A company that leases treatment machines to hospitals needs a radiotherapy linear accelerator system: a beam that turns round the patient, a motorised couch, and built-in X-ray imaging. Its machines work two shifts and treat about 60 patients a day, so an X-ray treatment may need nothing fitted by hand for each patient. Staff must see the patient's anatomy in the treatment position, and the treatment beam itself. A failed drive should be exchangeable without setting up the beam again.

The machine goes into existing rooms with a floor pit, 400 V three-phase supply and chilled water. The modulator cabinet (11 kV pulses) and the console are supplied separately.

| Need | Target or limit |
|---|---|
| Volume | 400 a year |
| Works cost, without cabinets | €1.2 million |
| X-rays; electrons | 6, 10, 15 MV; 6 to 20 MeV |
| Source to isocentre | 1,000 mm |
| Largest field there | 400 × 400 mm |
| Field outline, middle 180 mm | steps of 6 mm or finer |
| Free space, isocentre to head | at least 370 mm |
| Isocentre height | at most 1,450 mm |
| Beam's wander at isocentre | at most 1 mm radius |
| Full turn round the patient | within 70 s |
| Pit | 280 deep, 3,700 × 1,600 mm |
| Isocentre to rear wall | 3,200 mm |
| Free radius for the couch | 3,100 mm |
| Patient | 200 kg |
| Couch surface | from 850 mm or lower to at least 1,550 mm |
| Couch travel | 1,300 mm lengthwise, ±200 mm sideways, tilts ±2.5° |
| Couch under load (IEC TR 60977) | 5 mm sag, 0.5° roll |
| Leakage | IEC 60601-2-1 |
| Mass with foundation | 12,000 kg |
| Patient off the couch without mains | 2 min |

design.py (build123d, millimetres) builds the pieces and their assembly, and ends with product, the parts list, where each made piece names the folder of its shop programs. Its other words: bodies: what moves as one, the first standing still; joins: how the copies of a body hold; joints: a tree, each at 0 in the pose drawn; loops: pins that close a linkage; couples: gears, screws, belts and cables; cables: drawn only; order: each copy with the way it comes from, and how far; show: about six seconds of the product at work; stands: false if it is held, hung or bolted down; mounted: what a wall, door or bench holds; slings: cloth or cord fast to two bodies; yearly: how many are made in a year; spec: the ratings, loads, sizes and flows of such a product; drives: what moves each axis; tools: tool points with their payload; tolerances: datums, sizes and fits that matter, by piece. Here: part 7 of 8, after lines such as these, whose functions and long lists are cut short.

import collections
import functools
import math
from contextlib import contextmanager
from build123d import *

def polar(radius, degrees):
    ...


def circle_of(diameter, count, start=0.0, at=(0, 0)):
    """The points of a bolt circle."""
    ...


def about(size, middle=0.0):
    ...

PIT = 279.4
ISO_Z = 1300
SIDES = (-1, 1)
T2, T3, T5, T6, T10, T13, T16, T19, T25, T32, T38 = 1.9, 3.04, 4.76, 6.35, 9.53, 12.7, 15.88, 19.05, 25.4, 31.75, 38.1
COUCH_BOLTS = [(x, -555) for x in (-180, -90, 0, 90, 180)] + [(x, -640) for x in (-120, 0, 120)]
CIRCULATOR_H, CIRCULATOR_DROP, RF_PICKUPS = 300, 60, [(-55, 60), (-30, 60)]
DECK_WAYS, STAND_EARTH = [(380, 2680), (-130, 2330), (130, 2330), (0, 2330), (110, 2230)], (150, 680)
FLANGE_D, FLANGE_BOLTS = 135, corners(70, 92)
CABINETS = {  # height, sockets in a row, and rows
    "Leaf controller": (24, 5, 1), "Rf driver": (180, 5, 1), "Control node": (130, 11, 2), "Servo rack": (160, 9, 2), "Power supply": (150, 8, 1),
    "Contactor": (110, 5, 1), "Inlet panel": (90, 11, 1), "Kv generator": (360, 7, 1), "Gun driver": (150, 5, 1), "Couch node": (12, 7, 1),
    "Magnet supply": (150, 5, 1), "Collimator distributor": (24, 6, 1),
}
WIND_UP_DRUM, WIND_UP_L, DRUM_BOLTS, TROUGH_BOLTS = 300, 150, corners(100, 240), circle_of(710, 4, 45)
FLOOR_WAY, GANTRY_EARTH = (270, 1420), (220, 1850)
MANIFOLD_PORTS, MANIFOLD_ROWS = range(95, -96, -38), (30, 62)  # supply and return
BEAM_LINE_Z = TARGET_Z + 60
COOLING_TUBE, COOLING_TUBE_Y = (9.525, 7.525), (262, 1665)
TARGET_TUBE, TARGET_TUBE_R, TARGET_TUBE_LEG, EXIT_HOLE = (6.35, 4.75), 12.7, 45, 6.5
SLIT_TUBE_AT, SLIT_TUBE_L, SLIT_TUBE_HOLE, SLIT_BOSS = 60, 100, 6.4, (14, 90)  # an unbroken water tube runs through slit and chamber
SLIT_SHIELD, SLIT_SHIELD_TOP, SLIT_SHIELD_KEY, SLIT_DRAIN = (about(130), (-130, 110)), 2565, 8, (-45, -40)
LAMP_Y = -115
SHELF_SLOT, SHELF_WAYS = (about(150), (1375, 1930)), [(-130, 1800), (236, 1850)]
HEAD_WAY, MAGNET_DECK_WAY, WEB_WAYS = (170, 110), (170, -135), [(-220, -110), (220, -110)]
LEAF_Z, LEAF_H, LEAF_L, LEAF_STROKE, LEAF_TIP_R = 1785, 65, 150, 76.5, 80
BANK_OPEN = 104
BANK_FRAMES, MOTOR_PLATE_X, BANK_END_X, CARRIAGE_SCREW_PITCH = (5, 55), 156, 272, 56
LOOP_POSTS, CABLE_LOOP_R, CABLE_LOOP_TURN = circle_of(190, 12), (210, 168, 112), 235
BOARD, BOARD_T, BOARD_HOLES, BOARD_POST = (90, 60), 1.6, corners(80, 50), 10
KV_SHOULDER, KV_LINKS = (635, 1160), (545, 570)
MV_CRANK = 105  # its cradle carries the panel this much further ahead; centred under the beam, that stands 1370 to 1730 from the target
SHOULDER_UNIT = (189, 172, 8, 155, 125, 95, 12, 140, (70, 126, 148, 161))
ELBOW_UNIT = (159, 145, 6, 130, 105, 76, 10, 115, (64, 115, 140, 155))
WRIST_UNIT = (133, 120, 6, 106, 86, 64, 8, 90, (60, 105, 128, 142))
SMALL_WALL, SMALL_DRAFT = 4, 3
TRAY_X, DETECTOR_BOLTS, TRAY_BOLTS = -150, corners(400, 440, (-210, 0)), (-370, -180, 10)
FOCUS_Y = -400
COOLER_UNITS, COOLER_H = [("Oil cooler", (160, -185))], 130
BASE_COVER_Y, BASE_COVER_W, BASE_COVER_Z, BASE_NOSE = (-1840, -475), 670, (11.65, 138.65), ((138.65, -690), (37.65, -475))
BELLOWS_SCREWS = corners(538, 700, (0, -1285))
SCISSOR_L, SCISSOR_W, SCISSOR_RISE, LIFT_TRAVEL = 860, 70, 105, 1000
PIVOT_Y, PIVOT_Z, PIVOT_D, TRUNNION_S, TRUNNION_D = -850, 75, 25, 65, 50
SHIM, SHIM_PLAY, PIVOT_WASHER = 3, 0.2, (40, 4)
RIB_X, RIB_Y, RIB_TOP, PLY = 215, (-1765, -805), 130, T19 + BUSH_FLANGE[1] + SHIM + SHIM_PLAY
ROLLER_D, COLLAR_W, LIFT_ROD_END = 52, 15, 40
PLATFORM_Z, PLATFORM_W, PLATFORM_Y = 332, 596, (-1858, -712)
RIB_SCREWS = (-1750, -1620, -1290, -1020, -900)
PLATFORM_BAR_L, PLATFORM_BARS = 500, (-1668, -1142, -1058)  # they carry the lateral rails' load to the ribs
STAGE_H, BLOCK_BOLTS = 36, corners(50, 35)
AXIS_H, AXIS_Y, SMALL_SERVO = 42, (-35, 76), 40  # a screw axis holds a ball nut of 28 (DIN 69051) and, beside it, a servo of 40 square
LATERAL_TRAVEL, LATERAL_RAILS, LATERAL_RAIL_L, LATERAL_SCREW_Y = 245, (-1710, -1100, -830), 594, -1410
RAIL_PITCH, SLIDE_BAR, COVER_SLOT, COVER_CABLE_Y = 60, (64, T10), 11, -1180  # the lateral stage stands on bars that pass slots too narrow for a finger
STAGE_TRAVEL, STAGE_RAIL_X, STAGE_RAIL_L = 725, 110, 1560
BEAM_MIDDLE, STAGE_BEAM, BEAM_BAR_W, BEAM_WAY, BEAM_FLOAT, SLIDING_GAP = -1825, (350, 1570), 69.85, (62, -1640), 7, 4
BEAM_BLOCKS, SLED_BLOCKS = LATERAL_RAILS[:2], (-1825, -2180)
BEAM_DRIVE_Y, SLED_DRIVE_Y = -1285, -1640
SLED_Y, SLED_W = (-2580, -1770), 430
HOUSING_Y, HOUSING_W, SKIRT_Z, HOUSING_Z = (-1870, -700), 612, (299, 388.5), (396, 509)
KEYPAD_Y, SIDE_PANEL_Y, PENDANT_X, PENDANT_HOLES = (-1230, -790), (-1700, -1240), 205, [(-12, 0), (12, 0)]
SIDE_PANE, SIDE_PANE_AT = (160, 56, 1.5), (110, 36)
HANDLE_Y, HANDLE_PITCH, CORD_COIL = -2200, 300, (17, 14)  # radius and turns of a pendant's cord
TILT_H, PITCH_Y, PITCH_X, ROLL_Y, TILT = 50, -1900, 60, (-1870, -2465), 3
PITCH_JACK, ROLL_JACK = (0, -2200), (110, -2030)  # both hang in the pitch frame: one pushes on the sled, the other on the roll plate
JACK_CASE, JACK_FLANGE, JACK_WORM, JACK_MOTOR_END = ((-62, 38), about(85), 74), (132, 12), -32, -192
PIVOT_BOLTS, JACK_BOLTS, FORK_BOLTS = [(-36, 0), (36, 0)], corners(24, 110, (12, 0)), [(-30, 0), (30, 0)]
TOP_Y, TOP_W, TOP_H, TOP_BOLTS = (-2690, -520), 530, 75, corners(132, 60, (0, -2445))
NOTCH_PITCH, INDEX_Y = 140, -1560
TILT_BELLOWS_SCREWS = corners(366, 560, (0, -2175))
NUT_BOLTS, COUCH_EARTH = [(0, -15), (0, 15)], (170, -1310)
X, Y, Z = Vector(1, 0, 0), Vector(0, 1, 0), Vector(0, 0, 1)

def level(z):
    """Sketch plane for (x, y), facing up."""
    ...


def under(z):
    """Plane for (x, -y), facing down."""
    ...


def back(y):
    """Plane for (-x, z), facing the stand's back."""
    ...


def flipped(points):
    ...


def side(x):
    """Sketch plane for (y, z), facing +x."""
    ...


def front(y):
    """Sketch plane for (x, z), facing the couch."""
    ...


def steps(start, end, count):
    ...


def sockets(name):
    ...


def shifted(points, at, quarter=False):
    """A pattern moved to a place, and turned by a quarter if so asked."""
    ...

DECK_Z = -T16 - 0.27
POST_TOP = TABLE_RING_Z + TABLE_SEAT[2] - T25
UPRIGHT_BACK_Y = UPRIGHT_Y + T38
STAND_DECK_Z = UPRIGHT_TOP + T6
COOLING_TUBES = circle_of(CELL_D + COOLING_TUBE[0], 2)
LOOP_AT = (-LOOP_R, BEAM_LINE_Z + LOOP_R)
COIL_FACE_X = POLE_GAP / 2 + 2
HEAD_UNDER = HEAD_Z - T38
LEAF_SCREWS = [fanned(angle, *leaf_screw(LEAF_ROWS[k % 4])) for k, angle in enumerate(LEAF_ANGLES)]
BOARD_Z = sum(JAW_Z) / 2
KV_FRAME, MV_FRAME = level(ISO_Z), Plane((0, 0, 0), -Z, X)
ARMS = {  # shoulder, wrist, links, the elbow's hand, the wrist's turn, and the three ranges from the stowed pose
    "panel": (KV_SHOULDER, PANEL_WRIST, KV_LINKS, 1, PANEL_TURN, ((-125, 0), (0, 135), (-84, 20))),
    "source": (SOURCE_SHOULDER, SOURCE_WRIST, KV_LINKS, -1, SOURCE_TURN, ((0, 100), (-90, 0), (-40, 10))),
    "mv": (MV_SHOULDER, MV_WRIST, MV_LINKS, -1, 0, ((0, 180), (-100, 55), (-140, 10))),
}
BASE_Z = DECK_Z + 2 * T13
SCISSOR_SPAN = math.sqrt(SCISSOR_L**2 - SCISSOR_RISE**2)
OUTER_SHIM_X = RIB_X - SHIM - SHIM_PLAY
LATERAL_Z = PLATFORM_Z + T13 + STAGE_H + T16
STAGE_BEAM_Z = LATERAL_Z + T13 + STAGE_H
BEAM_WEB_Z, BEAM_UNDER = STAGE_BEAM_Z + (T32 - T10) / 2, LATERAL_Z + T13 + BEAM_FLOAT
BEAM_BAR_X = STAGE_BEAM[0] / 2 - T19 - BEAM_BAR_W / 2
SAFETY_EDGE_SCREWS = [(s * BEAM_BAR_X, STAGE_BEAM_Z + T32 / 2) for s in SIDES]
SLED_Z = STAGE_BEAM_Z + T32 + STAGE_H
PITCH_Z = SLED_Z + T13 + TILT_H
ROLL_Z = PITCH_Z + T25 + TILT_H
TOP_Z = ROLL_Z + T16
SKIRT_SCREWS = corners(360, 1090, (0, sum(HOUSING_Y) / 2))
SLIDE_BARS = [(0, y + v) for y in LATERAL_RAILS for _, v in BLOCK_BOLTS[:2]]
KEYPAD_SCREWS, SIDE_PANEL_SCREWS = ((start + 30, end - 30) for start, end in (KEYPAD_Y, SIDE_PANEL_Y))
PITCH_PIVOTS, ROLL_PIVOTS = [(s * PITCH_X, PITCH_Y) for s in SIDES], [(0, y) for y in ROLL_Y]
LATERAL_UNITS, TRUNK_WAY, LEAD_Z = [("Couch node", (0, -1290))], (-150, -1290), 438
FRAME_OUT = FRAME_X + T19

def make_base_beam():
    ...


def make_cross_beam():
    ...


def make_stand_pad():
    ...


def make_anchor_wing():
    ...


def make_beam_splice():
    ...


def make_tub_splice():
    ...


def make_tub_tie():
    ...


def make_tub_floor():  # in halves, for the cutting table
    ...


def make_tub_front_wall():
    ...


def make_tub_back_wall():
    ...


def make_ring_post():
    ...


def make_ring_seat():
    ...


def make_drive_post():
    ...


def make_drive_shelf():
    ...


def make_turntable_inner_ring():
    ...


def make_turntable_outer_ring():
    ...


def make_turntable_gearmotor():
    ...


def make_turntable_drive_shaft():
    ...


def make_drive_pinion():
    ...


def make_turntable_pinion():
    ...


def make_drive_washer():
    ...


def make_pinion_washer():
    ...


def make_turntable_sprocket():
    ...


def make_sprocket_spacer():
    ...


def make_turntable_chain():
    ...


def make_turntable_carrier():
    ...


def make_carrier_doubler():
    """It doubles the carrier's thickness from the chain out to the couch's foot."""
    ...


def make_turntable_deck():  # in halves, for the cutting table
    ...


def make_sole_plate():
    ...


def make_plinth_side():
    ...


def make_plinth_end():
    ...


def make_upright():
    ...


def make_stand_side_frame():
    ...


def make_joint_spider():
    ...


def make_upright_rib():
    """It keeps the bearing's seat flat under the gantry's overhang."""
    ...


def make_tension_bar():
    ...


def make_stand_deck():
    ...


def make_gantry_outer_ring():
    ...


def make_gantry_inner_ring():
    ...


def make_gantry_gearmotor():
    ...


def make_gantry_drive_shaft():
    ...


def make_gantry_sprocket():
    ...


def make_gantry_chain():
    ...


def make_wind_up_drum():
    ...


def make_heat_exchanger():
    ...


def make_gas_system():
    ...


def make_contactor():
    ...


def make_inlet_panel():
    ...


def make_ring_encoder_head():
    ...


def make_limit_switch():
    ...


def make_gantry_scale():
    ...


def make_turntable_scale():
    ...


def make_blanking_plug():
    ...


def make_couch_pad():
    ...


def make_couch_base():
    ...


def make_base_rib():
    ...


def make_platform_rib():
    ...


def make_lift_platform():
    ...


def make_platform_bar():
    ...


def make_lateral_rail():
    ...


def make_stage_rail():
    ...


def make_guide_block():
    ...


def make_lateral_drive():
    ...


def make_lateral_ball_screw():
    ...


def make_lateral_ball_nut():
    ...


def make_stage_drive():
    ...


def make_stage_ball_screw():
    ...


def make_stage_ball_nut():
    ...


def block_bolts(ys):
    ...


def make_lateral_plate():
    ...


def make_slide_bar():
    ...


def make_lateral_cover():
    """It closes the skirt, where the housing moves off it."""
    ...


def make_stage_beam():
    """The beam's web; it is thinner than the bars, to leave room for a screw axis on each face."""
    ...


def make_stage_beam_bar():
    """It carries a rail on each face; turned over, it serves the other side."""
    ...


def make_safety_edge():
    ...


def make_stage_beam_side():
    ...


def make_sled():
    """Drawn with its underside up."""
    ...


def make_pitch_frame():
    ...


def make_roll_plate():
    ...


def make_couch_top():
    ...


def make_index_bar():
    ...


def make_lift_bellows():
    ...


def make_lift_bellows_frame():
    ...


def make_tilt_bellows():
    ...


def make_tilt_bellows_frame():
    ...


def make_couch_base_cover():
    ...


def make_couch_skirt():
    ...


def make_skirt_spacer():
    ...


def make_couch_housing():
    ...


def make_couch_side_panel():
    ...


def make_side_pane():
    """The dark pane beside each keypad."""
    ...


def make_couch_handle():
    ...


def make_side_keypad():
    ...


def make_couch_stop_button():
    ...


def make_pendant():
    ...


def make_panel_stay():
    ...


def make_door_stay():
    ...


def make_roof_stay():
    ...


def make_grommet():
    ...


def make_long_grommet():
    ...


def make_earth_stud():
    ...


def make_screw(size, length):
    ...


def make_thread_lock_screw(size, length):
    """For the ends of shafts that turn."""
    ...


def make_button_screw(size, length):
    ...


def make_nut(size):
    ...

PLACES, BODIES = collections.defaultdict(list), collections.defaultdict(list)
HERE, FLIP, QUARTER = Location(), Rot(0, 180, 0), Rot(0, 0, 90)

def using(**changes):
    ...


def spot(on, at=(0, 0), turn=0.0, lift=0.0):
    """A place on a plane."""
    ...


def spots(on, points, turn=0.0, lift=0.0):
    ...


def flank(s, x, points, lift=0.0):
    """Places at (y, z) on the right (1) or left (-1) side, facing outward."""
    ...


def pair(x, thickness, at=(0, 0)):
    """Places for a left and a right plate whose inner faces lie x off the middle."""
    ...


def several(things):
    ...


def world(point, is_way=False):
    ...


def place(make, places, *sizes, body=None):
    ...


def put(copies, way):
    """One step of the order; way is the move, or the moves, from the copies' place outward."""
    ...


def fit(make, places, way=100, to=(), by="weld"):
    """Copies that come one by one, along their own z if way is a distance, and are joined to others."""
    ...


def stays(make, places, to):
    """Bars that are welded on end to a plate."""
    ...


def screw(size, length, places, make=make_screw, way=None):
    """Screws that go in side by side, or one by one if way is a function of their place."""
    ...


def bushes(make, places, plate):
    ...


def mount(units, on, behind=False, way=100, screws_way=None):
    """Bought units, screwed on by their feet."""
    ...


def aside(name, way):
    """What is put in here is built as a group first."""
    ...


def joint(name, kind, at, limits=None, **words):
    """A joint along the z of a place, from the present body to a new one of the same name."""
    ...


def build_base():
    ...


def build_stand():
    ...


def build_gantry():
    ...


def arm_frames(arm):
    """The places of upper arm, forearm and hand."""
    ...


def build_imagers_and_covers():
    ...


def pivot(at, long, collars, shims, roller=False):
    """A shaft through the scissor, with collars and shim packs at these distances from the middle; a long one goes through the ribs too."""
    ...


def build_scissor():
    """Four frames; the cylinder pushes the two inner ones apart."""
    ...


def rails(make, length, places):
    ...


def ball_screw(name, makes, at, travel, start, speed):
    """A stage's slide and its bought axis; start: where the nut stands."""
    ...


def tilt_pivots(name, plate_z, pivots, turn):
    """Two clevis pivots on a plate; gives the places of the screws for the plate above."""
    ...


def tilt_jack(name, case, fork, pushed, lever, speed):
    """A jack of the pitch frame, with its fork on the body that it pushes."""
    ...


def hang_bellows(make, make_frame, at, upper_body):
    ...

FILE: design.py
def build_couch():
    far = PIVOT_Y - SCISSOR_SPAN
    fit(make_couch_pad, [level(DECK_Z), level(DECK_Z + T13)])
    with aside("couch base", 100 * Z):
        base = fit(make_couch_base, level(BASE_Z))
        fit(make_base_rib, pair(RIB_X, T19), 100 * Z, base)
        stays(make_panel_stay, spots(level(BASE_Z + T25), BELLOWS_SCREWS), base)
    screw(16, 80, spots(level(BASE_Z + T25), COUCH_BOLTS))
    with aside("scissor", 200 * Z):
        build_scissor()
    pivot((PIVOT_Y, PIVOT_Z), True, [OUTER_SHIM_X - PLY + SHIM_PLAY], [])
    with using(body="lower outer"):
        pivot((far, PIVOT_Z), True, [RIB_X - PLY - COLLAR_W], [OUTER_SHIM_X], True)
    with using(body="platform"):
        fit(make_platform_rib, pair(RIB_X, T19), 120 * Z)
        pivot((PIVOT_Y, PIVOT_Z + 2 * SCISSOR_RISE), True, [], [OUTER_SHIM_X + SHIM_PLAY])
    with using(body="upper inner"):
        pivot((far, PIVOT_Z + 2 * SCISSOR_RISE), True, [OUTER_SHIM_X - PLY + SHIM_PLAY], [], True)
    fit(make_couch_base_cover, HERE, 400)
    hang_bellows(make_lift_bellows, make_lift_bellows_frame, level(BASE_COVER_Z[1]), "platform")
    screw(6, 16, spots(level(BASE_COVER_Z[1] + 3), BELLOWS_SCREWS), make_button_screw)
    with using(body="platform"):
        deck = level(PLATFORM_Z + T13)
        with aside("lift platform", 100 * Z):
            platform = fit(make_lift_platform, level(PLATFORM_Z))
            fit(make_platform_bar, spots(deck, [(0, y) for y in PLATFORM_BARS]), 50, platform)
        bushes(make_grommet, spot(deck, TRUNK_WAY), platform)
        fit(make_earth_stud, spot(deck, COUCH_EARTH))
        screw(8, 22, spots(deck, [(s * (RIB_X + T19 / 2), y) for s in SIDES for y in RIB_SCREWS]))
        screw(6, 20, spots(deck, BELLOWS_SCREWS))
        mount(LATERAL_UNITS, deck)
        tracks = spots(deck, [(0, y) for y in LATERAL_RAILS])
        rails(make_lateral_rail, LATERAL_RAIL_L, tracks)
        ball_screw("lateral", (make_lateral_drive, make_lateral_ball_screw, make_lateral_ball_nut), spot(deck, (0, LATERAL_SCREW_Y)), 2 * LATERAL_TRAVEL, 0, 40)
        with using(body="lateral"):
            fit(make_guide_block, tracks, 400 * X)
        fit(make_skirt_spacer, spots(deck, SKIRT_SCREWS))
        fit(make_couch_skirt, HERE, 120)
        fit(make_lateral_cover, level(SKIRT_Z[1]))
        screw(6, 55, spots(level(SKIRT_Z[1] + T3), SKIRT_SCREWS), make_button_screw)
    stage = (make_stage_drive, make_stage_ball_screw, make_stage_ball_nut)
    along = lambda on, ys: [at * QUARTER for at in spots(on, [(s * STAGE_RAIL_X, y * on.z_dir.Z) for s in SIDES for y in ys])]
    nut_screws = lambda z, y: spots(level(z), shifted(NUT_BOLTS, (0, y - STAGE_TRAVEL / 2), True))
    with using(body="lateral"):
        put(place(make_slide_bar, spots(level(LATERAL_Z - T16), SLIDE_BARS)), 50 * Z)
        with aside("lateral stage", 100 * Z):
            fit(make_lateral_plate, level(LATERAL_Z))
            fit(make_guide_block, along(under(STAGE_BEAM_Z), BEAM_BLOCKS), -50)
            screw(6, 20, spots(under(LATERAL_Z), flipped(block_bolts(BEAM_BLOCKS))), make_button_screw)
        sunk = level(LATERAL_Z + T13 - 6.5)
        screw(6, 30, spots(sunk, [p for y in LATERAL_RAILS for p in shifted(BLOCK_BOLTS, (0, y))]))
        screw(5, 16, spots(sunk, shifted(NUT_BOLTS, (0, LATERAL_SCREW_Y))))
        ball_screw("beam", stage, spot(level(LATERAL_Z + T13), (0, BEAM_DRIVE_Y), 90), STAGE_TRAVEL, -STAGE_TRAVEL / 2, 40)
        fit(make_couch_housing, HERE, 150)
    with using(body="beam"):
        with aside("stage beam", -1300 * Y):
            beam = fit(make_stage_beam, spot(level(BEAM_WEB_Z), (0, BEAM_MIDDLE)))
            for s, beside in zip(SIDES, pair(STAGE_BEAM[0] / 2 - T19, T19, (BEAM_MIDDLE, 0))):
                middle = spot(level(STAGE_BEAM_Z + T32 / 2), (s * BEAM_BAR_X, BEAM_MIDDLE))
                fit(make_stage_beam_side, beside, 100 * Z, fit(make_stage_beam_bar, middle if s > 0 else middle * FLIP, 100 * Z, beam))
            rails(make_stage_rail, STAGE_RAIL_L, along(under(STAGE_BEAM_Z), [BEAM_MIDDLE]) + along(level(STAGE_BEAM_Z + T32), [BEAM_MIDDLE]))
        screw(5, 12, nut_screws(BEAM_WEB_Z + T10 - 5.5, BEAM_DRIVE_Y))
        nose = back(BEAM_MIDDLE + STAGE_BEAM[1] / 2)
        fit(make_safety_edge, nose, 60 * Z)
        screw(6, 16, spots(nose, SAFETY_EDGE_SCREWS, lift=6), way=[50 * Y, 150 * Z])
        ball_screw("sled", stage, spot(level(BEAM_WEB_Z + T10), (0, SLED_DRIVE_Y), 90), STAGE_TRAVEL, -STAGE_TRAVEL / 2, 40)
    with using(body="lateral"):
        screw_z = LATERAL_Z + T13 / 2
        sloped = (screw_z - HOUSING_Z[0]) * math.tan(math.radians(SMALL_DRAFT))
        lean = lambda wall: wall * Rot(-SMALL_DRAFT, 0, 0) * Pos(0, -0.15)
        for s in SIDES:
            wall = flank(s, HOUSING_W / 2 - sloped, [(sum(KEYPAD_Y) / 2, screw_z)])[0]
            put(place(make_side_keypad, lean(wall)) + place(make_couch_stop_button, lean(wall)), 50 * s * X)
            screw(6, 20, spots(wall, [(y - sum(KEYPAD_Y) / 2, 0) for y in KEYPAD_SCREWS], lift=6.3), make_button_screw)
            wall = flank(s, HOUSING_W / 2 - sloped, [(sum(SIDE_PANEL_Y) / 2, screw_z)])[0]
            panel = fit(make_couch_side_panel, lean(wall), 50 * s * X)
            fit(make_side_pane, spot(lean(wall), (s * SIDE_PANE_AT[0], SIDE_PANE_AT[1]), lift=T3), 20, panel, "glue")
            screw(6, 16, spots(wall, [(y - sum(SIDE_PANEL_Y) / 2, 0) for y in SIDE_PANEL_SCREWS], lift=T3 + 0.3), make_button_screw)
            wall = spot(front(HOUSING_Y[0] + sloped), (s * PENDANT_X, screw_z))
            fit(make_pendant, lean(wall))
            screw(6, 20, spots(wall, PENDANT_HOLES, lift=5.3), make_button_screw)
    with using(body="sled"):
        fit(make_guide_block, along(level(STAGE_BEAM_Z + T32), SLED_BLOCKS), -850 * Y)
        joint("pitch", "hinge", spot(side(-PITCH_X), (PITCH_Y, PITCH_Z - TILT_H / 2)), (-TILT, TILT))
        jack = spot(level(PITCH_Z), PITCH_JACK)
        with aside("sled", 100 * Z):
            fit(make_sled, spot(level(SLED_Z + T13)) * FLIP, 100 * Z)
            tilt_jack("pitch", jack, jack * QUARTER, "sled", PITCH_Y - PITCH_JACK[1], 0.4)
            screw(8, 22, [at * FLIP for at in spots(level(SLED_Z + 7), shifted(FORK_BOLTS, PITCH_JACK, True))])
        screw(6, 20, spots(level(SLED_Z + T13), block_bolts(SLED_BLOCKS)))
        screw(5, 25, nut_screws(SLED_Z + T13, SLED_DRIVE_Y))
        eyes = tilt_pivots("pitch", SLED_Z + T13, PITCH_PIVOTS, 90)
        hang_bellows(make_tilt_bellows, make_tilt_bellows_frame, level(SLED_Z + T13), "roll")
        screw(6, 12, spots(level(SLED_Z + T13 + 3), TILT_BELLOWS_SCREWS), make_button_screw)
    with using(body="pitch"):
        joint("roll", "hinge", spot(front(ROLL_Y[0]), (0, ROLL_Z - TILT_H / 2)), (-TILT, TILT))
        upturned = spot(level(PITCH_Z + T25), ROLL_JACK) * FLIP
        with aside("pitch frame", 120 * Z):
            fit(make_pitch_frame, level(PITCH_Z))
            tilt_jack("roll", upturned, upturned, "roll", ROLL_JACK[0], 1)
            screw(8, 40, spots(upturned, JACK_BOLTS, lift=T25))
        screw(10, 40, [spot(at, lift=T25) for at in eyes])
        screw(8, 40, spots(jack, JACK_BOLTS, lift=T25))
        eyes = tilt_pivots("roll", PITCH_Z + T25, ROLL_PIVOTS, 0)
    with using(body="roll"):
        fit(make_roll_plate, level(ROLL_Z))
        screw(10, 20, [spot(at, lift=T16 - 10.5) for at in eyes])
        screw(8, 22, spots(level(TOP_Z - 10.5), shifted(FORK_BOLTS, ROLL_JACK)))
        screw(6, 25, spots(level(TOP_Z), TILT_BELLOWS_SCREWS), make_button_screw)
        for s in SIDES:
            fit(make_couch_handle, flank(s, SLED_W / 2, [(HANDLE_Y, ROLL_Z + T16 / 2)]))
            screw(6, 20, flank(s, SLED_W / 2 + 10, [(y, ROLL_Z + T16 / 2) for y in about(HANDLE_PITCH, HANDLE_Y)]))
        top = fit(make_couch_top, level(TOP_Z))
        screw(10, 30, spots(under(ROLL_Z), flipped(TOP_BOLTS)), way=-300 * Z)
        fit(make_index_bar, spot(level(TOP_Z + TOP_H), (0, INDEX_Y)), 30, top, "clamp")
    with using(body="beam"):
        bushes(make_blanking_plug, spots(under(BEAM_WEB_Z), flipped(TOP_BOLTS)), beam)


build_base()
build_stand()
with using(body="gantry"):
    build_gantry()
    build_imagers_and_covers()
with using(body="turntable"):
    build_couch()


# Wiring and hoses. Their plugs, ties, carriers and hose clips are left off
CABLES = []
POWER, SIGNAL, EARTH, HOSE = "black rubber", "grey plastic", "#9db82a plastic", "#2f6fb5 plastic"


def cable(d, finish, *route):
    """The route names a body, then the corners that lie on it, and so on; each corner is rounded."""
    bodies, points = [], []
    for item in route:
        if isinstance(item, str):
            body = item
        else:
            points += [Vector(p) for p in several(item)]
            bodies += [body] * len(several(item))
    legs = [b - a for a, b in zip(points, points[1:])]
    marks = [(bodies[0], points[0], legs[0])]
    for k, (before, after) in enumerate(zip(legs, legs[1:]), 1):
        room = min(before.length * (0.95 if k == 1 else 0.48), after.length * (0.95 if k == len(legs) - 1 else 0.48))
        reach = min(4 * d * math.tan(math.radians(max(before.get_angle(after), 20) / 2)), room)
        marks += [(bodies[k], points[k] - before.normalized() * reach, before), (bodies[k], points[k] + after.normalized() * reach, after)]
    marks.append((bodies[-1], points[-1], legs[-1]))
    CABLES.append({"d": d, "finish": finish, "through": [[body, world(at), world(leg.normalized(), True)] for body, at, leg in marks]})


def seen(frame, *points):
    return [(frame * Pos(*point)).position for point in points]


def on(copy, *points):
    """Points given in a copy's own coordinates."""
    name, _, number = copy.rpartition("-")
    return seen(Pos(0, 0, -PIT) * PLACES[name][int(number) - 1], *points)

def out_of(copy, socket, rise=40, *turns):
    """From a cabinet's socket up, and on through points at that height over the cabinet."""
    name = copy.rpartition("-")[0]
    (x, row), top = sockets(name)[socket], CABINETS[name][0] + 6
    return on(copy, (x, row, top), (x, row, top + rise), *((x, y, top + rise) for y in turns))


def into(*socket):
    return out_of(*socket)[::-1]


def wind_up(frame, radius, start, end, heights):
    """Corners of a slack loop round an axis."""
    count = round(abs(end - start) / 40)
    return seen(frame, *((*polar(radius, a), z) for a, z in zip(steps(start, end, count), steps(*heights, count))))


def stand_port(x, z):
    """Where a cable or hose joins the wind-up's harness on the stand's side."""
    return (x, UPRIGHT_BACK_Y, z)


def gantry_port(x, z):
    return (x, UPRIGHT_BACK_Y - WIND_UP_L, z)


def wire_stand():
    node, rack, supply, inlet, contactor = "Control node-1", "Servo rack-1", "Power supply-1", "Inlet panel-1", "Contactor-1"
    way = lambda k, u, v, *heights: [(DECK_WAYS[k][0] + u, DECK_WAYS[k][1] + v, z) for z in heights]
    cable(12, POWER, "base", out_of(inlet, 0, 75), into(contactor, 0, 55))
    cable(12, POWER, "base", out_of(contactor, 1, 75), way(0, 20, 0, 540, 2140), into(rack, 8, 88))
    cable(12, POWER, "base", out_of(contactor, 2, 190), (340, 2484, 980), (-138, 2420, 980), way(1, -8, 18, 1100, 2150), into(supply, 7, 108))
    cable(12, POWER, "base", out_of(inlet, 2, 70, 190), (-141, 2290, 870), way(1, -11, 0, 1000, 2130), into(supply, 6, 88))
    cable(16, POWER, "base", out_of(inlet, 10, 171), (-500, 2445, 680), (-500, 2620, 339), on("Pulse tank-1", (-160, 0, 320)))
    cable(7, SIGNAL, "base", out_of(inlet, 6, 70, 250), (110, 2290, 930), way(2, -20, 0, 1015, 2070), into(node, 0, 48))
    cable(5, SIGNAL, "base", out_of(contactor, 4, 25), (-140, 2319, 540), on("Gantry gearmotor-1", (-140, 120, -90), (-140, 35, -90)))
    cable(8, POWER, "base", out_of(supply, 5, 60, -100), (264, 2375, 2102), into(node, 1, 80))
    cable(8, POWER, "base", out_of(supply, 0, 80), into("Rf driver-1", 0, 50))
    cable(7, SIGNAL, "base", out_of("Rf driver-1", 4), way(1, -8, -20, 2112, 1250), (-280, 2450, 1250), on("Klystron-1", (0, -80, 111)))
    cable(10, POWER, "base", out_of(inlet, 8, 70, 140), (-280, 2310, 820), (-280, 2420, 900), on("Klystron solenoid-1", (0, -145, 321)))
    cable(12, POWER, "base", out_of(rack, 6, 60), way(0, 0, -18, 2112, 455), on("Gantry gearmotor-1", (260, 130, -100), (260, 65, -100)))
    cable(6, EARTH, "base", on(inlet, (115, 0, 10)), on("Earth stud-1", (-6.5, 0, 10)))
    cable(10, POWER, "base", out_of(rack, 7, 75), way(0, 4, 2, 2127, 600), (260, 2420, 600), on("Water pump-1", (0, 0, 390)))
    cable(5, SIGNAL, "base", out_of(node, 2, 30, 50), way(2, -8, 22, 2052, 540), into(contactor, 3, 58))
    for k, s in enumerate(SIDES):
        cable(5, SIGNAL, "base", out_of(node, 3 + k, 40 + 8 * k, 60), way(2, 4 + 10 * k, 22, 2062 + 8 * k, 1160), (s * 480, 2352, 1160), on(f"Stop button-{k + 1}", (0, 0, -120), (0, 0, -50)))
    for k, (copy, s, inward) in enumerate((("Ring encoder head-2", -1, 16), ("Limit switch-2", 1, 0), ("Limit switch-3", -1, 0))):
        round_spider = on(copy, (s * 125, -inward, -90), (s * 125, -inward, 20), (s * 60, 0, 20), (s * 17, 0, 20))
        cable(5, SIGNAL, "base", out_of(node, 5 + k, 30 + 8 * k, -50), way(2, 10 * k - 8, -20, 2052 + 8 * k, 1700 - 20 * k), round_spider)
    for k, copy in enumerate(("Ring encoder head-1", "Limit switch-1")):
        x, z = -180, -168 + 36 * k
        down = [(20 + 20 * k, y, height) for y, height in ((2420, 145), (2235, 145), (2235, -16))]
        cable(5, SIGNAL, "base", out_of(node, 8 + k, 56 + 8 * k, 40), way(2, 14 + 8 * k, 0, 2078 + 8 * k, 1760), (130, 2420, 1000), down, (x, 1750, -16), (x, 1000, z), (x, 645, z), (x, 400, -180),
              (-90 + 20 * k, 360, -180), (-90 + 20 * k, 170, -180), (-90 + 20 * k, 170, POST_TOP + T25 + 20), on(copy, (-90 + 20 * k, 0, 20), (-17, 0, 20)))

    def to_tub(k, x, z):
        """Down through the sole plate, and along the pit."""
        down = [(-20 - 22 * k, y, height) for y, height in ((2400, 900 + 14 * k), (2400, 130), (2235, 130), (2235, -28))]
        return [*down, (-193 + 14 * k, 1750, -28), (x, 1000, z), (x, 670, z)]

    cable(12, POWER, "base", out_of(rack, 5, 50), way(0, 0, 22, 2102, 900), (380, 2420, 900), to_tub(0, -193, -150), (-193, 400, -150), (60, 400, -150),
          on("Turntable gearmotor-1", (160, -130, -100), (260, -150, -100), (260, -95, -100)))
    starts = (  # the couch's supply, the lift's lead, and the bus with the stop loop
        [*out_of(supply, 3, 130, 290), (362, 2765, 2172), *way(0, -18, 4, 2080, 914), (362, 2440, 914)],
        [*out_of(rack, 4, 45), *way(0, -17, -12, 2097, 928), (345, 2440, 928)],
        [*out_of(node, 10, 72, 40), *way(2, 2, 2, 2094, 1760), (110, 2420, 942)],
    )
    trunks = []
    for k, (start, x, z) in enumerate(zip(starts, (-179, -167, -165), (-150, -150, -138))):
        loop_in_tub = wind_up(HERE, 150 - 14 * k, 100, 450, (-215, -120))
        trunks.append(("base", start, to_tub(k + 1, x, z), (x, 420, z - 52), loop_in_tub[:5], "turntable", loop_in_tub[5:]))
    for k, s in enumerate(SIDES):
        cable(14, POWER, "base", out_of(supply, 1 + k, 150 + 20 * k, -110), way(1, 14, 12 * s, 2192 + 20 * k, 1530 - 40 * k), stand_port(-116, 1530 - 40 * k))
        cable(14, POWER, "gantry", gantry_port(s * 280, 1400), (s * 280, 1830, 1400), (s * 280, 1480, 1190), (s * 420, 1480, 1190), (s * 420, 1560, 1262), (s * 420, 1760, 1268), (s * 420, 1760, 1220))
    cable(17, POWER, "base", out_of(inlet, 4, 72, 420), (200, 2346, 1100), stand_port(200, 1100))
    cable(17, POWER, "gantry", gantry_port(200, 1240), (200, 1720, 1240), into("Kv generator-1", 6, 85))
    cable(14, POWER, "base", out_of(supply, 4, 195), (-60, 2475, 2237), way(3, 0, 0, 2237, 1560), stand_port(0, 1560))
    cable(14, POWER, "gantry", gantry_port(100, 1590), (100, 1900, 1590), (160, 1470, 1650), (536, 1470, 1650), into("Servo rack-3", 9, 42))
    return trunks


def wire_controls():
    """Bus, safety loop, beam interlock, trigger and images across the gantry's bearing; the frequency control, and the water and gas interlocks."""
    node, inlet, beam_node, water_node = "Control node-1", "Inlet panel-1", "Control node-2", "Control node-3"

    def below_deck(k, z):
        (x, y), rise = circle_of(28, 4, 0, DECK_WAYS[4])[k], 30 + 12 * k
        return [*out_of(node, 11 + k, rise), (x, y, STAND_DECK_Z + CABINETS["Control node"][0] + 6 + rise), (x, y, z)]

    cable(9, SIGNAL, "base", below_deck(0, 1520), stand_port(124, 1520))
    for k in range(2):
        cable(8, SIGNAL, "base", out_of(inlet, 5 + 2 * k, 84 + 36 * k, 330 + 30 * k), (130, 2358 + 36 * k, 1010 + 30 * k), stand_port(130, 1010 + 30 * k))
    for k, d in enumerate((9, 8, 8)):
        z, rise = 1490 + 14 * k, 50 + 11 * k
        plug = into(beam_node, 11 + k, rise)
        cable(d, SIGNAL, "gantry", gantry_port(190, z), (190, 1490 - 12 * k, z), (plug[0].X, 1490 - 12 * k, z), (plug[0].X, 1560, plug[0].Z), plug)
    cable(5, SIGNAL, "base", below_deck(1, 1740), (80, 2480, 1640), (80, 2480, 800), on("Water tank-1", (-80, -80, 680), (-80, -80, 545)))
    for k, end in ((2, on("Gas system-1", (-100, 125, 160), (-100, 125, 60), (-60, 125, 60))), (3, on("Water inlet-1", (24, -50, 110), (24, -50, 60)))):
        x = 500 - 325 * k
        cable(5, SIGNAL, "base", below_deck(k, 1780), (x, 2260, 1700), (x, 2260, 1620), (x, 2334, 1000), (x, 2334, 1000 - 250 * k), end)
    cable(6, SIGNAL, "base", out_of(node, 15, 110), into("Rf driver-1", 3, 60))
    cable(6, SIGNAL, "base", out_of(node, 21, 110), into("Servo rack-1", 17, 80))
    for k, (x, z) in enumerate(RF_PICKUPS):
        cable(5, SIGNAL, "base", on("Circulator-1", (x, -90, z), (x, -350 - 30 * k, z)), on("Rf driver-1", (135, -20 - 30 * k, z)))
    cable(8, SIGNAL, "gantry", out_of(beam_node, 3, 62, 140), (527, 1370, 1590), (-520, 1370, 1590), into(water_node, 9, 55, 140))
    for source, own, rack, socket in ((beam_node, 21, "Servo rack-2", 17), (water_node, 11, "Servo rack-4", 9)):
        plug = into(rack, socket, 30)
        cable(6, SIGNAL, "gantry", out_of(source, own, 30), plug[0] + Vector(0, 35, 170), plug)
    cable(6, SIGNAL, "gantry", out_of(beam_node, 5, 60), into("Servo rack-3", 13, 30))
    cable(6, SIGNAL, "gantry", out_of(beam_node, 7, 75), (540, 1793, 1960), into("Gun driver-1", 3, 30, -60))
    cable(6, SIGNAL, "gantry", out_of(water_node, 21, 25), (-480, 1590, 1240), (-480, 1450, 1205), (-41, 1450, 1205), (-41, 1780, 1215), into("Magnet supply-1", 1, 268))
    cable(7, SIGNAL, "gantry", out_of(water_node, 10, 30, 520), on("Water manifold-1", (70, -170, 30), (70, -70, 30)))


def wire_gantry():
    """Leads leave the racks on the side plates' outsides, and pass their windows to the beam line."""
    for s, rack, node in ((1, "Servo rack-2", "Control node-2"), (-1, "Servo rack-4", "Control node-3")):
        cable(8, POWER, "gantry", out_of(rack, 4 + 4 * s, 35), into(node, 5 + 5 * s, 65))
    cable(8, POWER, "gantry", out_of("Servo rack-3", 8, 30, 120), (512, 1802, 2030), into("Gun driver-1", 4, 27))
    cable(7, SIGNAL, "gantry", out_of("Servo rack-4", 7, 42), (-537, 1500, 1190), (-110, 1500, 1190), into("Kv generator-1", 2, 40))
    cable(12, POWER, "gantry", out_of("Kv generator-1", 4, 45), into("Magnet supply-1", 4, 255))
    cable(6, EARTH, "gantry", on("Magnet supply-1", (115, 0, 10)), on("Earth stud-2", (-6.5, 0, 10)))
    cable(5, SIGNAL, "gantry", out_of("Control node-3", 4, 30, 150), on("Fan tray-1", (0, -100, 30), (0, -61, 30)))
    cable(5, SIGNAL, "gantry", out_of("Control node-2", 0), (400, 1410, 1560), (200, 1410, 1560), on("Laser guard-1", (0, 150, 40), (0, 60, 40)))
    coil = lambda x, u, v: (x, LOOP_AT[0] + u, LOOP_AT[1] + v)
    cable(5, POWER, "gantry", coil(COIL_FACE_X, 25, -80), coil(-COIL_FACE_X, 25, -80))  # it puts the bending magnet's coils in series
    head = (
        ("Servo rack-3", 0, [(205, 215, 2150), (205, -135, 2150), (170, -135, 2240), (170, -135, 2300), (170, -300, 2300), on("Collimator gearmotor-1", (100, 0, -190), (22, 0, -190))]),
        ("Servo rack-3", 1, [(190, 215, 2130), on("Carousel drive-1", (0, 100, 30), (0, 39, 30))]),
        ("Servo rack-3", 2, [(215, 215, 2297), (215, 70, 2297), on("Target slide-1", (80, 60, 16), (80, 15, 16))]),
        ("Control node-2", 1, [(225, 215, 2120), (225, 160, 2110), (-190, 160, 2110), "dose chamber", on("Dose chamber-1", (-130, 90, 20), (-110, 0, 20), (-56, 0, 20))]),
        ("Control node-2", 2, [(238, 215, 2135), (238, LAMP_Y - 10, 2135), on("Field lamp-1", (25, -10, 35))]),
        ("Servo rack-3", 5, [(250, 215, 2150), (250, -175, 2150), on("Chamber slide-1", (-80, -99, 18), (-80, -15, 18))]),
    )

    def along_boom(copy, socket, k):
        x, z = 204 + 8 * (k % 4), 2262 - 10 * (k // 4)
        return [*out_of(copy, socket, 35, 125), (525, 1470 + 8 * k, 1830), (420, 1350 + 8 * (k % 4), 2150 + 10 * k), (x, 1350 + 8 * (k % 4), 2150 + 10 * k), (x, 1320, z), (x, 270, z)]

    for k, (copy, socket, rest) in enumerate(head):
        cable(7, POWER, "gantry", along_boom(copy, socket, k), *rest)
    to_head = [(236, 1850, 1100), (236, 1850, 2140), (236, 1400, 2140), (236, 1320, 2250), (236, 270, 2250), (120, 230, 2403)]
    cable(7, POWER, "gantry", out_of("Magnet supply-1", 2), to_head, coil(3.6, 270, -10), coil(3.6, 86, -10), coil(COIL_FACE_X, 78, -10))
    loop_z, (outer, tip, inner) = HEAD_UNDER - 7, CABLE_LOOP_R
    outward = [*wind_up(HERE, outer, 60, CABLE_LOOP_TURN, (loop_z, loop_z)), (*polar(tip, CABLE_LOOP_TURN + 13), loop_z)]
    inward = wind_up(HERE, inner, CABLE_LOOP_TURN + 7, 100, (loop_z, loop_z))
    board = lambda k, x, y: on(f"Axis board-{k}", (x, y, BOARD_T), (x, y, 30))
    corner = lambda degrees, z: (*polar(320, degrees), z)
    fuses = "Collimator distributor-1"
    cable(11, POWER, "gantry", along_boom("Servo rack-3", 4, 10), (170, 230, 2135), (186, 104, 2135), (186, 104, loop_z), outward, "collimator", inward,
          (150, 96, loop_z), (165, 125, 1995), (165, 250, 1995), (280, 190, 1995), (280, 53, 1995), into(fuses, 5, 48))
    cable(10, POWER, "gantry", out_of("Gun driver-1", 0, 30), (515, 1560, 2060), (515, 1335, 2060), (420, 1335, 2122), (100, 1335, 2122), (100, 1880, 2122), on("Electron gun-1", (0, 0, 200), (0, 0, 140)))
    cable(8, POWER, "gantry", out_of("Gun driver-1", 2, 30, -55), (515, 1390, 2035), (420, 1365, 2137), (140, 1365, 2137), (140, 1700, 2137), on("Ion pump-1", (140, 103, 30), (38, 103, 30)))
    cable(10, POWER, "gantry", out_of("Magnet supply-1", 0), (*SHELF_WAYS[0], 1100), (*SHELF_WAYS[0], 2135), (-130, 1460, 2135), (0, 1400, 2135), (0, 1400, BEAM_LINE_Z - 105))
    cable(5, POWER, "collimator", out_of(fuses, 4, 22, -14), corner(45, BOARD_Z), board(1, -37, -2)[::-1])
    cable(5, POWER, "collimator", out_of(fuses, 2, 22, 24), corner(-45, 1960), (0, -290, 1955), corner(225, 1945), (-290, 0, 1955), board(2, -37, -2)[::-1])
    cable(5, POWER, "collimator", out_of(fuses, 1, 32), corner(-45, BOARD_Z), (0, -270, BOARD_Z), board(3, -37, -2)[::-1])
    for motor, (k, y, *ways) in enumerate((
        (1, 10), (2, 10), (1, -10, corner(45, 1925), (310, 0, 1915), corner(-45, 1925)), (2, -10, corner(225, 1915), corner(-45, 1915)),
        (3, 10, (225, -225, 1900), (225, -225, 1790), (300, -185, 1770), (345, 0, 1750)), (3, -10, (-225, -225, 1900), (-225, -225, 1790)),
    ), 1):
        side_of_motor = (-1, 1)[motor in (3, 6)]
        cable(4, POWER, "collimator", board(k, 33, y), *ways, on(f"Screw motor-{motor}", (50 * side_of_motor, 0, 30), (16 * side_of_motor, 0, 30)))
    cable(4, SIGNAL, "collimator", out_of("Leaf controller-1", 1, 35), (0, -235, 1770), on("Accessory connector-1", (0, 0, 40), (0, 0, 16)))
    cable(4, SIGNAL, "collimator", out_of("Leaf controller-2", 1, 55), (130, 185, 1750), on("Range finder-1", (-10, 150, 4), (0, 70, 4), (0, 33, 4)))
    for k, (s, bank) in enumerate(zip(SIDES, ("bank b", "bank a")), 1):
        controller = f"Leaf controller-{k}"
        round_box = [corner(-45, 1862), (0, -290, 1862)] if s < 0 else [(285, 150, 1880)]
        cable(7, POWER, "collimator", out_of(fuses, 3 * (s > 0), 36, -40), round_box, (s * 217, s * 233, 1872), (s * 217, s * 233, 1778), into(controller, 2 - 2 * s, 27))
        for y, row in LEAF_SCREWS[-4:]:  # a flat cable to each row of leaf motors, drawn as far as the first of them
            end_x = BANK_OPEN + MOTOR_PLATE_X + T10 + 42
            fold = ((350, -10, row), (332, -10, row), (332, y + 3.3, row))  # slack for the carriage's travel
            flex = [(s * x, s * y, LEAF_Z + z) for x, y, z in ((215, 255, row), (330, 170, 32 + row / 4), (350, 115, 32 + row / 4), *fold, (end_x + 10, y + 3.3, row), (end_x, y + 3.3, row))]
            cable(1, SIGNAL, "collimator", out_of(controller, 2, 35 - row / 2, -s * 45), flex[:4], bank, flex[4:])


def wire_arm(arm, frame, number, rack, first, approach, hand_lead):
    """A lead to each motor and one to the hand, side by side through the hollow joints."""
    (upper, fore, hand), (near, far) = (spot(frame) * at for at in arm_frames(arm)), ARMS[arm][2]
    plug = lambda name, unit: on(f"{name} stator-{number}", *((-unit[7] / 2 - gap, 0, unit[8][1] - 15) for gap in (50, 14)))
    cable(6, POWER, "gantry", out_of(rack, first, 30), approach(-2), plug("Shoulder", SHOULDER_UNIT))
    for k, v in enumerate((-8, 0, 8)):
        route = ["gantry", out_of(rack, first + k + 1, 30 + 4 * k, 45 + 9 * k), approach(k - 1), seen(upper, (0, v, 188)), f"{arm} shoulder", seen(upper, (0, v, -100))]
        if k:
            route += [seen(upper, (near - 100, v, -167), (near, v, -167)), f"{arm} elbow", seen(upper, (near, v, 110))]
        if k == 2:
            route += [seen(fore, (far - 90, v, 170), (far, v, 170)), f"{arm} wrist", seen(fore, (far, v, -43)), seen(hand, *hand_lead)]
        cable(6, POWER, *route, *([plug("Elbow", ELBOW_UNIT)], [plug("Wrist", WRIST_UNIT)], [])[k])


def wire_imagers():
    to_panel = [(-110, 0, -43), (-118, -200, -100), (TRAY_X - 10, -200, -100)]
    down = lambda k: [(x, FLOOR_WAY[1] + 8 * k, z) for x, z in ((520, 1150), (FLOOR_WAY[0], 1150), (FLOOR_WAY[0], 345))] + [(260 - 8 * k, 1090, 345), (260 - 8 * k, 985, 345)]
    wire_arm("mv", MV_FRAME, 1, "Servo rack-2", 4, down, [(x, y - MV_CRANK, z) for x, y, z in [(0, 0, -43), *to_panel]])
    outside = lambda s: lambda k: [(s * 470, 1560, 1380 + 8 * k), (s * 470, 1330, 1470 + 8 * k), (s * 480, 1220, 1470 + 8 * k)]
    wire_arm("panel", KV_FRAME, 2, "Servo rack-2", 0, outside(1), to_panel)
    wire_arm("source", KV_FRAME, 3, "Servo rack-4", 1, outside(-1), [(0, -130, -43), (170, -250, -43), (170, FOCUS_Y + 60, -43)])
    upper, fore, hand = (spot(KV_FRAME) * at for at in arm_frames("source"))
    near, far = KV_LINKS
    for v, socket_z in ((8.5, -140), (-8.5, 180)):  # the tube's two screened 75 kV cables
        cable(16, POWER, "gantry", [at + v * Y for at in out_of("Kv generator-1", 0, 330)], (-250, 1420 + v, 1487), (-430 - v, 1420 + v, 1487),
              seen(upper, (-60 - v, -160, 187), (-38 - v, v - 28, 187)), "cable link", seen(upper, (28, 28 + v, 236), (near, v, 236)),
              "source elbow", seen(fore, (0, v, 135), (far - 200, v, 181), (far, v, 181)), "source wrist", seen(fore, (far, v, -70)),
              seen(hand, (v, -130, -70), *[(-75, -128, -70), (-75, -128, socket_z)] * (v < 0), (0, -190, socket_z), (0, FOCUS_Y + 140, socket_z)))
    cable(8, POWER, "gantry", out_of("Kv generator-1", 1, 300), (-250, 1420, 1474), (-430, 1420, 1474), seen(upper, (-60, -160, 174), (-30, -20, 174)),
          "cable link", seen(upper, (36, 30, 222), (near - 14, 0, 222)), "source elbow", seen(fore, (14, 0, 150), (80, 26, 150), (far - 200, 26, 166), (far - 110, 0, 166), (far - 12.5, 0, 160)),
          "source wrist", seen(fore, (far - 12.5, 0, -84)), seen(hand, (30, -60, -80), (30, -130, -60), (30, FOCUS_Y + 105, -60)))
    cooler = functools.partial(on, "Oil cooler-1")
    cable(5, POWER, "source wrist", seen(hand, (190, FOCUS_Y + 60, 40)), cooler((30, -60, 40)))
    cable(10, HOSE, "source wrist", cooler((-62, -20, 65), (-88, -20, 65)), seen(hand, (72, FOCUS_Y + 105, 65)))
    cable(10, HOSE, "source wrist", cooler((0, -20, COOLER_H), (0, -20, 290)), seen(hand, (30, FOCUS_Y, 290), (30, FOCUS_Y, 245)))


def wire_couch(trunks):
    """Three cables come up through the turntable: the lift's ends at its cylinder, and the others climb along the scissor's arms."""
    node, far, deck = "Couch node-1", PIVOT_Y - SCISSOR_SPAN, PLATFORM_Z + T13 + 8

    def floor(k):
        x = 11 * (1 - k)
        return [(x, 0, -76), (x, -215, -76), (x, -260, -34), (x, -505, -34), (x, -505, 42), (x - 45, -545, 46), (x - 45, -700, 42), (x - 131, PIVOT_Y + 40, 42)]

    def climb(x, v):
        lower, upper = [(x, PIVOT_Y - 110, 42), (x, -1277, 87), (x, far + 130, 121), (x, far - 45, 142)], [(x, far - 45, 219), (x, far + 130, 227), (x, -1277, 262), (x, -1060, 257)]
        return ["lower inner", lower, "upper outer", upper, "platform", (x, -1060, 321), on(node, (-160, v, -50), (-160, v, 7), (-87.5, v, 7))]

    cable(10, POWER, *trunks[0], floor(0), *climb(-120, 15))
    cable(10, POWER, *trunks[1], floor(1), "lower inner", (-131, PIVOT_Y - 110, 42), "lift cylinder", on("Lift cylinder-1", (-100, 0, 80), (-36, 0, 80)))
    cable(6, SIGNAL, *trunks[2], floor(2), *climb(-142, -15))
    cable(4, POWER, "platform", out_of(node, 6, 14), on("Lateral drive-1", (160, 110, 17), (160, 76, 17)))
    cable(4, EARTH, "platform", on(node, (87.5, -20, 8)), on("Earth stud-3", (-6.5, 0, 8)))
    stage = LATERAL_Z + T13 + 8

    def to_lateral(s, socket, k):
        """A loop that rolls as the stage moves across, and up through the cover's slot, in two rows."""
        x, out, home, z = 42 + 4.5 * k, -1245 + 6 * k, COVER_CABLE_Y - 2.3 * s, deck + 4.5 * k
        return ["platform", out_of(node, socket, 14, 45 + 6 * k), (-s * 250, out, z), "lateral", (-s * 250, home, z), (x, home, z), (x, home, stage)]

    cable(4, POWER, *to_lateral(-1, 3, 0), on("Stage drive-1", (150, -50, 8), (200, -50, 8), (200, -35, 8)))
    flat = stage - 5.8
    round_drive = [(58, -1130, flat), (58, -855, flat), (-215, -855, flat), (-215, -1010, stage)]
    for k, (s, way) in enumerate(zip(SIDES, (round_drive, [(90, COVER_CABLE_Y, flat), (215, COVER_CABLE_Y, flat)]))):
        keypad = on(f"Side keypad-{k + 1}", (0, 35, -40), (0, 35, 0))
        cable(4, SIGNAL, *to_lateral(-1, 4 + k, 1 + k), way, keypad)
        (radius, turns), y = CORD_COIL, HOUSING_Y[0] - 25
        coil = seen(Pos(s * 275, y), *((*polar(1.4 * radius, 90 * n), z) for n, z in enumerate(steps(144, 384, 4 * turns))))
        cord = [(s * 260, y, 94), *coil, (s * 275, y, LEAD_Z), (s * PENDANT_X, y, LEAD_Z)]
        cable(5, SIGNAL, "lateral", on(f"Pendant-{k + 1}", (0, -250, 22), (0, -300, 22)), cord, (s * PENDANT_X, -1700, LEAD_Z), keypad)
    top, sled = BEAM_WEB_Z + T10 + 12, SLED_Z + T13 + 12

    def to_beam(k):
        x, y = 50 + 6 * k, BEAM_WAY[1]
        return [*to_lateral(1, k, k), (x, -1240, stage), (x, -1800, stage), "beam", (x + 9, -1800, stage + 32), (x + 3, y, stage + 32), (x + 3, y, top)]

    to_sled = lambda k: [*to_beam(k), (53 + 6 * k, -2230, top), "sled", (53 + 6 * k, -2320, top + 10), (53 + 6 * k, -2320, sled), "pitch"]
    plug_y, plug_z = JACK_MOTOR_END + 20, JACK_CASE[2] / 2 - JACK_FLANGE[1]
    cable(4, POWER, *to_sled(0), on("Tilt jack-1", (JACK_WORM, plug_y, -20), (JACK_WORM, plug_y, plug_z - SMALL_SERVO / 2)))
    cable(4, POWER, *to_sled(1), on("Tilt jack-2", (JACK_WORM, JACK_MOTOR_END - 40, plug_z + 14), (JACK_WORM, JACK_MOTOR_END, plug_z + 14)))
    cable(4, POWER, *to_beam(2), on("Stage drive-2", (200, -65, 12), (200, -35, 12)))
    cable(4, SIGNAL, "beam", on("Stage drive-2", (300, -35, 5), (300, -60, 5)), (60, BEAM_MIDDLE + STAGE_BEAM[1] / 2, top - 7))


def lay_hoses():
    """Tank, pump, heat exchanger and the gantry's manifold; back through the circulator's load, the klystron and its solenoid."""
    exchanger = lambda u, v, out: on("Heat exchanger-1", (u, v, 105), (u, v, 105 + out))
    cable(20, HOSE, "base", on("Water tank-1", (-130, 0, 60), (-210, 0, 60)), on("Water pump-1", (-250, 0, 60), (-100, 0, 60)))
    cable(20, HOSE, "base", exchanger(-30, 120, 92), (450, 2375, 717), (450, 2420, 470), on("Water pump-1", (190, 0, 60), (100, 0, 60)))
    cable(16, HOSE, "base", exchanger(-30, -120, 70), (-230, 2400, 560), (-230, 2400, 1130), stand_port(-230, 1130))
    cable(16, HOSE, "gantry", gantry_port(-240, 1480), (-240, 1900, 1480), (-250, 1470, 1600), (-359, 1470, 1600), (-359, 1470, 1850), on("Water manifold-1", (-95, -240, 30), (-95, -95, 30)))
    load = lambda u, down: on("Circulator-1", (u, 170, 108), (u, 170, -down))
    cable(16, HOSE, "base", load(14, 700), (-90, 2480, 1160), (-180, 2400, 1160), stand_port(-180, 1160))
    cable(16, HOSE, "gantry", gantry_port(-210, 1280), (-210, 1900, 1280), (-210, 1400, 1560), (-385, 1400, 1560), (-385, 1400, 1872), on("Water manifold-1", (-57, -218, 30), (-57, -95, 30)))
    cable(16, HOSE, "base", load(-14, 490), on("Klystron-1", (180, 0, 260), (80, 0, 260)))
    cable(16, HOSE, "base", on("Klystron-1", (80, 0, 90), (220, 0, 90)), on("Klystron solenoid-1", (220, 0, 500), (145, 0, 500)))
    cable(16, HOSE, "base", on("Klystron solenoid-1", (145, 0, 100), (260, 0, 100)), on("Water tank-1", (0, 0, 660), (0, 0, 545)))
    for s in SIDES:  # the building's chilled water
        cable(20, HOSE, "base", exchanger(30, s * 120, 92), on("Water inlet-1", (-s * 30, 0, 440 + s * 160), (-s * 30, 0, 70)))
    cable(6, SIGNAL, "base", on("Gas system-1", (0, 120, 90), (0, 120, 135)), (-430, 2345, 420), (-430, 2345, ISO_Z), (-150, 2250, ISO_Z), (-FLANGE_D / 2, 2250, ISO_Z))  # SF6


def lay_gantry_hoses():
    """Six circuits side by side: guide, each of the magnet's coils, energy slit, target and focus solenoid."""

    def from_manifold(circuit, row, y):
        """Up from a port, and forward to the side plate's window."""
        x, z, height = MANIFOLD_PORTS[circuit], MANIFOLD_ROWS[row], (2223, 2236, 2245, 2254, 2264, 2278)[circuit]
        return [*on("Water manifold-1", (x, 95, z), (x, height - 2090, z)), (-FRAME_OUT - z, y - 16 * row, height)]

    def to_head(circuit, row):
        route, x = from_manifold(circuit, row, 1250), WEB_WAYS[0][0] + 6 - 12 * row
        _, y, z = route[-1]
        return [*route, (x, y, z), (x, 205 + 14 * circuit, z)]

    (tube_x, _), (front_y, rear_y) = COOLING_TUBES[0], COOLING_TUBE_Y
    for row, s, across in ((0, -1, [(-220, 1365, 2223), (-220, 1440, 2245)]), (1, 1, [(150, 1349, 2223), (220, 1440, 2245)])):
        cable(12, HOSE, "gantry", from_manifold(0, row, 1365), across, (s * 220, 1780, 2250), (s * 90, 1780, BEAM_LINE_Z), (s * tube_x, rear_y + 25, BEAM_LINE_Z), (s * tube_x, rear_y, BEAM_LINE_Z))
    link = lambda s: [(s * tube_x, front_y, BEAM_LINE_Z), (s * tube_x, 213, BEAM_LINE_Z)]
    cable(12, HOSE, "gantry", link(-1), (0, 213, BEAM_LINE_Z - 52), link(1)[::-1])
    for row in range(2):
        y = 1170 - 16 * row
        cable(12, HOSE, "gantry", from_manifold(5, row, 1170), (-260, y, 2278), (-170, y, BEAM_LINE_Z), (-105, y, BEAM_LINE_Z))
        for circuit, s in enumerate(SIDES, 1):
            y, z = 200 + 4 * s, 2382 + 10 * row
            cable(6, HOSE, "gantry", to_head(circuit, row), (-170 - 12 * row, y, z), (s * 3.6, y, z), (s * 3.6, 28, z), (s * COIL_FACE_X, 20, z))
        s = SIDES[row]
        end = on("Target tube-1", *((TARGET_TUBE_LEG + u, s * TARGET_TUBE_R, z) for u, z in ((35 - 7 * s, -4), (0, -1))))
        cable(8, HOSE, "gantry", to_head(4, row), (-130, 240 - 12 * row, 2287), (80 - 7 * s, 240 - 12 * row, 2287), "target", end)
    round_chamber = lambda *angles: [(-3.6, *shifted([polar(83, a)], LOOP_AT)[0]) for a in angles]
    ends = [on("Slit tube-1", (0, 0, z + out), (0, 0, z)) for z, out in ((0, -9), (SLIT_TUBE_L, 9))]
    x, y = SLIT_DRAIN
    cable(6, HOSE, "gantry", to_head(3, 0), (-170, 215, 2403), (-3.6, 215, 2403), (-3.6, 28, 2403), round_chamber(15, 35, 55, 75), ends[1])
    cable(6, HOSE, "gantry", to_head(3, 1), (-150, 215, 2300), (x, 215, 2285), (x, y - 10, 2285), (-3.6, y - 10, 2295), (-3.6, y, 2332), round_chamber(255, 235, 215, 195), ends[0])


wire_couch(wire_stand())
wire_controls()
wire_gantry()
wire_imagers()
lay_hoses()
lay_gantry_hoses()

if __name__ == "__main__":
    assembly = Compound(children=[
        *[at * make_base_beam() for at in PLACES["Base beam"]],  # Base beam
        *[at * make_cross_beam() for at in PLACES["Cross beam"]],  # Cross beam
        *[at * make_anchor_wing() for at in PLACES["Anchor wing"]],  # Anchor wing
        *[at * make_stand_pad() for at in PLACES["Stand pad"]],  # Stand pad
        *[at * make_beam_splice() for at in PLACES["Beam splice"]],  # Beam splice
        *[at * make_tub_floor() for at in PLACES["Tub floor"]],  # Tub floor
        *[at * make_tub_back_wall() for at in PLACES["Tub back wall"]],  # Tub back wall
        *[at * make_tub_front_wall() for at in PLACES["Tub front wall"]],  # Tub front wall
        *[at * make_tub_tie() for at in PLACES["Tub tie"]],  # Tub tie
        *[at * make_tub_splice() for at in PLACES["Tub splice"]],  # Tub splice
        *[at * make_ring_post() for at in PLACES["Ring post"]],  # Ring post
        *[at * make_ring_seat() for at in PLACES["Ring seat"]],  # Ring seat
        *[at * make_drive_post() for at in PLACES["Drive post"]],  # Drive post
        *[at * make_screw(16, 35) for at in PLACES["Screw M16x35"]],  # Screw M16x35
        *[at * make_long_grommet() for at in PLACES["Long grommet"]],  # Long grommet
        *[at * make_drive_shelf() for at in PLACES["Drive shelf"]],  # Drive shelf
        *[at * make_turntable_gearmotor() for at in PLACES["Turntable gearmotor"]],  # Turntable gearmotor
        *[at * make_turntable_drive_shaft() for at in PLACES["Turntable drive shaft"]],  # Turntable drive shaft
        *[at * make_drive_washer() for at in PLACES["Drive washer"]],  # Drive washer
        *[at * make_screw(12, 35) for at in PLACES["Screw M12x35"]],  # Screw M12x35
        *[at * make_turntable_pinion() for at in PLACES["Turntable pinion"]],  # Turntable pinion
        *[at * make_pinion_washer() for at in PLACES["Pinion washer"]],  # Pinion washer
        *[at * make_thread_lock_screw(12, 20) for at in PLACES["Thread lock screw M12x20"]],  # Thread lock screw M12x20
        *[at * make_ring_encoder_head() for at in PLACES["Ring encoder head"]],  # Ring encoder head
        *[at * make_screw(4, 10) for at in PLACES["Screw M4x10"]],  # Screw M4x10
        *[at * make_limit_switch() for at in PLACES["Limit switch"]],  # Limit switch
        *[at * make_turntable_inner_ring() for at in PLACES["Turntable inner ring"]],  # Turntable inner ring
        *[at * make_turntable_outer_ring() for at in PLACES["Turntable outer ring"]],  # Turntable outer ring
        *[at * make_screw(16, 80) for at in PLACES["Screw M16x80"]],  # Screw M16x80
        *[at * make_turntable_sprocket() for at in PLACES["Turntable sprocket"]],  # Turntable sprocket
        *[at * make_turntable_chain() for at in PLACES["Turntable chain"]],  # Turntable chain
        *[at * make_sprocket_spacer() for at in PLACES["Sprocket spacer"]],  # Sprocket spacer
        *[at * make_turntable_carrier() for at in PLACES["Turntable carrier"]],  # Turntable carrier
        *[at * make_carrier_doubler() for at in PLACES["Carrier doubler"]],  # Carrier doubler
        *[at * make_turntable_scale() for at in PLACES["Turntable scale"]],  # Turntable scale
        *[at * make_screw(16, 60) for at in PLACES["Screw M16x60"]],  # Screw M16x60
        *[at * make_turntable_deck() for at in PLACES["Turntable deck"]],  # Turntable deck
        *[at * make_button_screw(6, 25) for at in PLACES["Button screw M6x25"]],  # Button screw M6x25
        *[at * make_sole_plate() for at in PLACES["Sole plate"]],  # Sole plate
        *[at * make_upright() for at in PLACES["Upright"]],  # Upright
        *[at * make_stand_side_frame() for at in PLACES["Stand side frame"]],  # Stand side frame
        *[at * make_upright_rib() for at in PLACES["Upright rib"]],  # Upright rib
        *[at * make_tension_bar() for at in PLACES["Tension bar"]],  # Tension bar
        *[at * make_joint_spider() for at in PLACES["Joint spider"]],  # Joint spider
        *[at * make_stand_deck() for at in PLACES["Stand deck"]],  # Stand deck
        *[at * make_plinth_side() for at in PLACES["Plinth side"]],  # Plinth side
        *[at * make_plinth_end() for at in PLACES["Plinth end"]],  # Plinth end
        *[at * make_roof_stay() for at in PLACES["Roof stay"]],  # Roof stay
        *[at * make_panel_stay() for at in PLACES["Panel stay"]],  # Panel stay
        *[at * make_door_stay() for at in PLACES["Door stay"]],  # Door stay
        *[at * make_screw(20, 40) for at in PLACES["Screw M20x40"]],  # Screw M20x40
        *[at * make_gantry_outer_ring() for at in PLACES["Gantry outer ring"]],  # Gantry outer ring
        *[at * make_gantry_inner_ring() for at in PLACES["Gantry inner ring"]],  # Gantry inner ring
        *[at * make_screw(20, 70) for at in PLACES["Screw M20x70"]],  # Screw M20x70
        *[at * make_gantry_gearmotor() for at in PLACES["Gantry gearmotor"]],  # Gantry gearmotor
        *[at * make_gantry_drive_shaft() for at in PLACES["Gantry drive shaft"]],  # Gantry drive shaft
        *[at * make_screw(12, 65) for at in PLACES["Screw M12x65"]],  # Screw M12x65
        *[at * make_drive_pinion() for at in PLACES["Drive pinion"]],  # Drive pinion
        *[at * make_nut(16) for at in PLACES["Nut M16"]],  # Nut M16
        *[at * make_screw(16, 140) for at in PLACES["Screw M16x140"]],  # Screw M16x140
        *[at * make_heat_exchanger() for at in PLACES["Heat exchanger"]],  # Heat exchanger
        *[at * make_screw(8, 22) for at in PLACES["Screw M8x22"]],  # Screw M8x22
        *[at * make_gas_system() for at in PLACES["Gas system"]],  # Gas system
        *[at * make_screw(6, 12) for at in PLACES["Screw M6x12"]],  # Screw M6x12
        *[at * make_contactor() for at in PLACES["Contactor"]],  # Contactor
        *[at * make_inlet_panel() for at in PLACES["Inlet panel"]],  # Inlet panel
        *[at * make_gantry_sprocket() for at in PLACES["Gantry sprocket"]],  # Gantry sprocket
        *[at * make_gantry_scale() for at in PLACES["Gantry scale"]],  # Gantry scale
        *[at * make_gantry_chain() for at in PLACES["Gantry chain"]],  # Gantry chain
        *[at * make_wind_up_drum() for at in PLACES["Wind up drum"]],  # Wind up drum
